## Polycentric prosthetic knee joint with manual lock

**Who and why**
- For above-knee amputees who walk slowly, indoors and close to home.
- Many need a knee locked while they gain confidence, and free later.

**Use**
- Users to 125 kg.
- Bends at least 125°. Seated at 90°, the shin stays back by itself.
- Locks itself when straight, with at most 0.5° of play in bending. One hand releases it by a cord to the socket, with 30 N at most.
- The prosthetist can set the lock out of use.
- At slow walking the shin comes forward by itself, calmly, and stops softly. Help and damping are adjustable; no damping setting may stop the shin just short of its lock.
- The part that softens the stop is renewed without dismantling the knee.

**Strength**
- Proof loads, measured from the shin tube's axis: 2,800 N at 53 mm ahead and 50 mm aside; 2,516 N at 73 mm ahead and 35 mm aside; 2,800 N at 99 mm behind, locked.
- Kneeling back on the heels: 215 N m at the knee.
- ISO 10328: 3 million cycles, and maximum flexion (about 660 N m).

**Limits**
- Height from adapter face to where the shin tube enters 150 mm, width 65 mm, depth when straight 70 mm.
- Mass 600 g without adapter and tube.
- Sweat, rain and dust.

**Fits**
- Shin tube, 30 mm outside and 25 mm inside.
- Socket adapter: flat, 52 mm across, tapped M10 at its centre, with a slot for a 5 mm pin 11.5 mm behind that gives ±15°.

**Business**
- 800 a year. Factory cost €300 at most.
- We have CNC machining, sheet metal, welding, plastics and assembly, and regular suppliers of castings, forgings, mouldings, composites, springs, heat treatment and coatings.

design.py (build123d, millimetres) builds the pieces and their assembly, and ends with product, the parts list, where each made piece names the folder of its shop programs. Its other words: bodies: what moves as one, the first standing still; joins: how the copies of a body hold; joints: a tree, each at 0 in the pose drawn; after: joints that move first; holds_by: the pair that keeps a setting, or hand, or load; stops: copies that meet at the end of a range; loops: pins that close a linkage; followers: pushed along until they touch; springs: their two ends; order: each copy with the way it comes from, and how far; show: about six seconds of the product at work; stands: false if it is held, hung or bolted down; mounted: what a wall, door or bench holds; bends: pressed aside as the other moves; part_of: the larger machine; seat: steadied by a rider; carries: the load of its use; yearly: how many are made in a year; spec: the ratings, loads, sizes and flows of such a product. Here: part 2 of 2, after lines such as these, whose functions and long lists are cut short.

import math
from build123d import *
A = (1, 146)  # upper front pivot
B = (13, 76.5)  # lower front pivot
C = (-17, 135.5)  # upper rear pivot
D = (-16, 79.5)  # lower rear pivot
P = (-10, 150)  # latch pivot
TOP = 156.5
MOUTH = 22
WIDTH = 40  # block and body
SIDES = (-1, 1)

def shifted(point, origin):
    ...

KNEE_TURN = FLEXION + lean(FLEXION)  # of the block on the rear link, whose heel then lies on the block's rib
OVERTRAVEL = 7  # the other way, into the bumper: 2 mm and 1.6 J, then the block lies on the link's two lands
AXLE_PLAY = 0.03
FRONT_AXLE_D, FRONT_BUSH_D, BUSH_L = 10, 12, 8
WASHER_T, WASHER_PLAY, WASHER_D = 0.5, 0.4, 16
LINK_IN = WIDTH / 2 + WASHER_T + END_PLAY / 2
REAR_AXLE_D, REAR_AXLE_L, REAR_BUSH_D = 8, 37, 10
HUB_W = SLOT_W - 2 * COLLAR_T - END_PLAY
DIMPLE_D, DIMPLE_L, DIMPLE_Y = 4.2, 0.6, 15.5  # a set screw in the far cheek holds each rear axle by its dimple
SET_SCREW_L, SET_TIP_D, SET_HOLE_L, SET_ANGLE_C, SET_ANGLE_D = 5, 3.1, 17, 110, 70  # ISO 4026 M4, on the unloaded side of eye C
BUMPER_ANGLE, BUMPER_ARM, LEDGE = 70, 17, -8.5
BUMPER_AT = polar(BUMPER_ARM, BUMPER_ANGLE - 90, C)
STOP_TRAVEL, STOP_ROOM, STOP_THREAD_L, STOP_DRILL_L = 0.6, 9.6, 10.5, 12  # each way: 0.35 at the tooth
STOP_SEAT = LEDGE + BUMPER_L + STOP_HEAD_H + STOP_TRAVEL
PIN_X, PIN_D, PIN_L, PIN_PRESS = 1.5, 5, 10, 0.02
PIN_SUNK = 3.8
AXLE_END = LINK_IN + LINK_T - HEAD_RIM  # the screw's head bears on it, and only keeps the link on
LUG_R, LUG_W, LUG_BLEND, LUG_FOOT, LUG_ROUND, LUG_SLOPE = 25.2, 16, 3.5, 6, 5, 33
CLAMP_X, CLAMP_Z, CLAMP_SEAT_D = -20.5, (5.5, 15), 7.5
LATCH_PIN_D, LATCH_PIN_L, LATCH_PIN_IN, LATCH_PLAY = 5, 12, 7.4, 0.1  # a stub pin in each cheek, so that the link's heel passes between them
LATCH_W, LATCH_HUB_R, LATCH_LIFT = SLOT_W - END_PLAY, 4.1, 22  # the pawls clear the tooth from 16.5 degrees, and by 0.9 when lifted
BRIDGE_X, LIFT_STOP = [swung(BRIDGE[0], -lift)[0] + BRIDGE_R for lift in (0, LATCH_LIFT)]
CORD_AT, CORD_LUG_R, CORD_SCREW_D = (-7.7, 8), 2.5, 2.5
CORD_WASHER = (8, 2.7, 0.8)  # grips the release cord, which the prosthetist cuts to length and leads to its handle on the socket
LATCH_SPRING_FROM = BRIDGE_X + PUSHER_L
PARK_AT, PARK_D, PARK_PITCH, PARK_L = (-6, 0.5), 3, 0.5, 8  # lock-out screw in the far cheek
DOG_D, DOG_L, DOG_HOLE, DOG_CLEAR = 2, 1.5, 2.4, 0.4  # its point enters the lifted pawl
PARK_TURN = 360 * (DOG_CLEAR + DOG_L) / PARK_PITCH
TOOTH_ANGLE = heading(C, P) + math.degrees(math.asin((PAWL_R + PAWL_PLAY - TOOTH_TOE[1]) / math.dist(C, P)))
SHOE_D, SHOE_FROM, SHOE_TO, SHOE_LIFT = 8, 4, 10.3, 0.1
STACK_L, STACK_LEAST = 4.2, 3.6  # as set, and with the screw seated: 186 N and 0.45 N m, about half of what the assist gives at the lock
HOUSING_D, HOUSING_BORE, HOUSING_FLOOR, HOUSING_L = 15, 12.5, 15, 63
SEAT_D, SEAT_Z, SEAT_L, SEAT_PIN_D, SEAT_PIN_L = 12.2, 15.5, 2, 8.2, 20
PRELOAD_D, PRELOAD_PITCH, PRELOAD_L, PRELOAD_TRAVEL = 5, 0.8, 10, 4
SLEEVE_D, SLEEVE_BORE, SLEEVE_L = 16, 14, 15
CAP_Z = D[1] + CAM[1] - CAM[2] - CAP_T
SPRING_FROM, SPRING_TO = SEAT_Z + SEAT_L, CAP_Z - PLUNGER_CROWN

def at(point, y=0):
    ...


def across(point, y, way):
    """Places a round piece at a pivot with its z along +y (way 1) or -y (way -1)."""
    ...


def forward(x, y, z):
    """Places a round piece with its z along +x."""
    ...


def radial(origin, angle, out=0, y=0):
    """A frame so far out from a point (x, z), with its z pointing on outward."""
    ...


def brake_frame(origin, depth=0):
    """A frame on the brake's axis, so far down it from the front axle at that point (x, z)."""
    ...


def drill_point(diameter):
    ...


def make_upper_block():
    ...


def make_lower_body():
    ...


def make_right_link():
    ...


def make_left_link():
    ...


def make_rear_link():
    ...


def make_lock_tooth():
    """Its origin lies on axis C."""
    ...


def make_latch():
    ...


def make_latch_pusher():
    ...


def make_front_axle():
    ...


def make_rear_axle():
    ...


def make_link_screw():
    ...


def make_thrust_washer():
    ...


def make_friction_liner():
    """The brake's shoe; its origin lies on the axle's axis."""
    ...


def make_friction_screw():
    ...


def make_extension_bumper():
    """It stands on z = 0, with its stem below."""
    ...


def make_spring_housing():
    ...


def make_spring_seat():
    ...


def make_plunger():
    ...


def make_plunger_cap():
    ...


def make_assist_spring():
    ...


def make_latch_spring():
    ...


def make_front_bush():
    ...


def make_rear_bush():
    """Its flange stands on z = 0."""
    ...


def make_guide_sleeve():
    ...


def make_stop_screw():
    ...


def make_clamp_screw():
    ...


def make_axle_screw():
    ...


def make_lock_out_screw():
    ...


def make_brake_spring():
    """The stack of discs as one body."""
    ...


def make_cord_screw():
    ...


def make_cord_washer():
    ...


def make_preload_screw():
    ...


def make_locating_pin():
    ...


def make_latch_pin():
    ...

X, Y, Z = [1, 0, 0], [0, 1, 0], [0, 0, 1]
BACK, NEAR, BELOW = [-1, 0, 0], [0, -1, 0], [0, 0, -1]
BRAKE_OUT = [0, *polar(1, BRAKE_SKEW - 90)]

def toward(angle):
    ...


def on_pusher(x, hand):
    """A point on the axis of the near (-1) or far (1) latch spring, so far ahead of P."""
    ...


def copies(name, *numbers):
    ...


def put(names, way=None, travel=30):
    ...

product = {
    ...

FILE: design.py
    "order": [
        put(["Lower body-1"]),
        put(["Front bush-3"], NEAR), put(["Front bush-4"], Y),
        {"group": "rear link", "steps": [
            put(["Rear link-1"]),
            put(copies("Rear bush", 1, 3), NEAR), put(copies("Rear bush", 2, 4), Y),
            put(["Lock tooth-1"], NEAR), put(["Extension bumper-1"], toward(BUMPER_ANGLE))]},
        put(["@rear link"], toward(120), 40),
        put(["Rear axle-2"], NEAR, 45), put(["Axle screw-2"], toward(SET_ANGLE_D)),
        {"group": "upper block", "steps": [
            put(["Upper block-1"]),
            put(["Front bush-1"], NEAR), put(["Front bush-2"], Y), put(["Locating pin-1"], Z), put(["Stop screw-1"], toward(BUMPER_ANGLE + 180)),
            put(copies("Latch spring", 1, 2), BACK), put(copies("Latch pusher", 1, 2), BACK),
            {"group": "latch", "steps": [put(["Latch-1"]), put(["Cord washer-1"], NEAR), put(["Cord screw-1"], NEAR)]},
            put(["@latch"], toward(160)), put(["Latch pin-1"], NEAR), put(["Latch pin-2", "Lock-out screw-1"], Y),
            put(["Front axle-1"], NEAR, 55), *[put([name], BRAKE_OUT) for name in ("Friction liner-1", "Brake spring-1", "Friction screw-1")]]},
        put(["@upper block"], toward(35), 45),
        put(["Rear axle-1"], NEAR, 45), put(["Axle screw-1"], toward(SET_ANGLE_C)),
        put(["Front axle-2"], NEAR, 55),
        put(copies("Thrust washer", 1, 3), NEAR), put(["Right link-1"], NEAR), put(copies("Link screw", 1, 3), NEAR),
        put(copies("Thrust washer", 2, 4), Y), put(["Left link-1"], Y), put(copies("Link screw", 2, 4), Y),
        {"group": "spring unit", "steps": [
            put(["Spring housing-1"]), put(["Spring seat-1"], Z, 60), put(["Guide sleeve-1"], Z), put(["Assist spring-1"], Z, 60),
            {"group": "plunger", "steps": [put(["Plunger-1"]), put(["Plunger cap-1"], Z)]},
            put(["@plunger"], Z, 40)]},
        put(["@spring unit"], BELOW, 65),  # pushed 6 mm against the spring, then its thread draws it home
        put(["Preload screw-1"], BELOW),
        put(copies("Clamp screw", 1, 2), NEAR),
    ],
    "show": [
        {"move": {"lock": LATCH_LIFT}, "seconds": 0.4}, {"move": {"lock-out": PARK_TURN}, "seconds": 0.6},
        {"move": {"knee": 95}, "seconds": 0.8}, {"move": {"knee": -OVERTRAVEL}, "seconds": 0.7},
        {"move": {"knee": KNEE_TURN}, "seconds": 1.5}, {"move": {"knee": 0}, "seconds": 1.3},
        {"move": {"lock-out": 0}, "seconds": 0.6}, {"move": {"lock": 0}, "seconds": 0.3},
    ],
    "carries": [{"on": ["Upper block-1"], "newtons": 1226}],
    "spec": {"grams": 520,
             # proof loads for 125 kg through the socket, after ISO 10328: heel strike and toe-off with their sideways offsets; then a stumble on the locked knee
             "loads": [*[{"on": "Upper block-1", "newtons": newtons, "way": BELOW, "at": [A[0] + ahead, aside, TOP]}
                         for newtons, ahead, aside in ((2800, 52, -50), (2516, 72, -35), (2800, -100, 0))],
                       {"joint": "knee", "newton_metres": 360}]},  # kneeling back on both heels: 215 N m at the knee, which the linkage raises so far at C
}

if __name__ == "__main__":
    front_axle, rear_axle, link_screw, axle_screw = make_front_axle(), make_rear_axle(), make_link_screw(), make_axle_screw()
    front_bush, rear_bush, latch_pin = make_front_bush(), make_rear_bush(), make_latch_pin()
    washer, clamp_screw, pusher, latch_spring = make_thrust_washer(), make_clamp_screw(), make_latch_pusher(), make_latch_spring()
    cord, rear_pivots = shifted(CORD_AT, P), ((C, SET_ANGLE_C), (D, SET_ANGLE_D))
    set_screw_top = (REAR_AXLE_D - AXLE_PLAY) / 2 - DIMPLE_L - drill_point(DIMPLE_D - SET_TIP_D) + SET_SCREW_L
    assembly = Compound(children=[
        Location((0, 0, MOUTH)) * make_lower_body(),  # Lower body-1
        Location(at(A)) * make_upper_block(),  # Upper block-1
        Location(at(B, -LINK_IN)) * make_right_link(),  # Right link-1
        Location(at(B, LINK_IN)) * make_left_link(),  # Left link-1
        Location(at(D)) * make_rear_link(),  # Rear link-1
        *[across(p, 0, 1) * front_axle for p in (A, B)],  # Front axle
        *[across(p, 0, 1) * Rot(0, 0, -angle) * rear_axle for p, angle in rear_pivots],  # Rear axle
        *[radial(p, angle, set_screw_top, DIMPLE_Y) * axle_screw for p, angle in rear_pivots],  # Axle screw
        *[across(p, s * AXLE_END, s) * Rot(0, 0, 30) * link_screw for p in (A, B) for s in SIDES],  # Link screw
        *[across(p, s * (WIDTH / 2 - BUSH_L), s) * front_bush for p in (A, B) for s in SIDES],  # Front bush
        *[across(p, s * (LINK_IN - WASHER_T), s) * washer for p in (A, B) for s in SIDES],  # Thrust washer
        *[across(p, s * HUB_W / 2, s) * rear_bush for p in (C, D) for s in SIDES],  # Rear bush
        brake_frame(A) * make_friction_liner(),  # Friction liner-1
        brake_frame(A, SHOE_TO) * make_brake_spring(),  # Brake spring-1
        brake_frame(A, SHOE_TO + STACK_L) * make_friction_screw(),  # Friction screw-1
        radial(BUMPER_AT, BUMPER_ANGLE, LEDGE) * make_extension_bumper(),  # Extension bumper-1
        radial(BUMPER_AT, BUMPER_ANGLE + 180, STOP_TRAVEL - STOP_SEAT) * make_stop_screw(),  # Stop screw-1
        across(C, 0, -1) * Rot(0, 0, TOOTH_ANGLE) * make_lock_tooth(),  # Lock tooth-1
        Location((A[0] + PIN_X, 0, TOP - PIN_SUNK)) * make_locating_pin(),  # Locating pin-1
        *[across((CLAMP_X, MOUTH + z), -LUG_W / 2, -1) * clamp_screw for z in CLAMP_Z],  # Clamp screw
        Location(at(P)) * make_latch(),  # Latch-1
        *[across(P, s * LATCH_PIN_IN, s) * latch_pin for s in SIDES],  # Latch pin
        *[forward(*on_pusher(BRIDGE_X, s)) * pusher for s in SIDES],  # Latch pusher
        *[forward(*on_pusher(LATCH_SPRING_FROM, s)) * latch_spring for s in SIDES],  # Latch spring
        across(shifted(PARK_AT, P), LATCH_W / 2 + DOG_CLEAR + PARK_L, 1) * make_lock_out_screw(),  # Lock-out screw-1
        across(cord, -LATCH_W / 2, -1) * make_cord_washer(),  # Cord washer-1
        across(cord, -LATCH_W / 2 - CORD_WASHER[2], -1) * make_cord_screw(),  # Cord screw-1
        Location((0, 0, 0)) * make_spring_housing(),  # Spring housing-1
        Location((0, 0, SEAT_Z - PRELOAD_L), (180, 0, 0)) * make_preload_screw(),  # Preload screw-1
        Location((0, 0, SEAT_Z)) * make_spring_seat(),  # Spring seat-1
        Location((0, 0, SPRING_FROM)) * make_assist_spring(),  # Assist spring-1
        Location((0, 0, HOUSING_L - SLEEVE_L)) * make_guide_sleeve(),  # Guide sleeve-1
        Location((0, 0, CAP_Z)) * make_plunger(),  # Plunger-1
        Location((0, 0, CAP_Z)) * make_plunger_cap(),  # Plunger cap-1
    ])
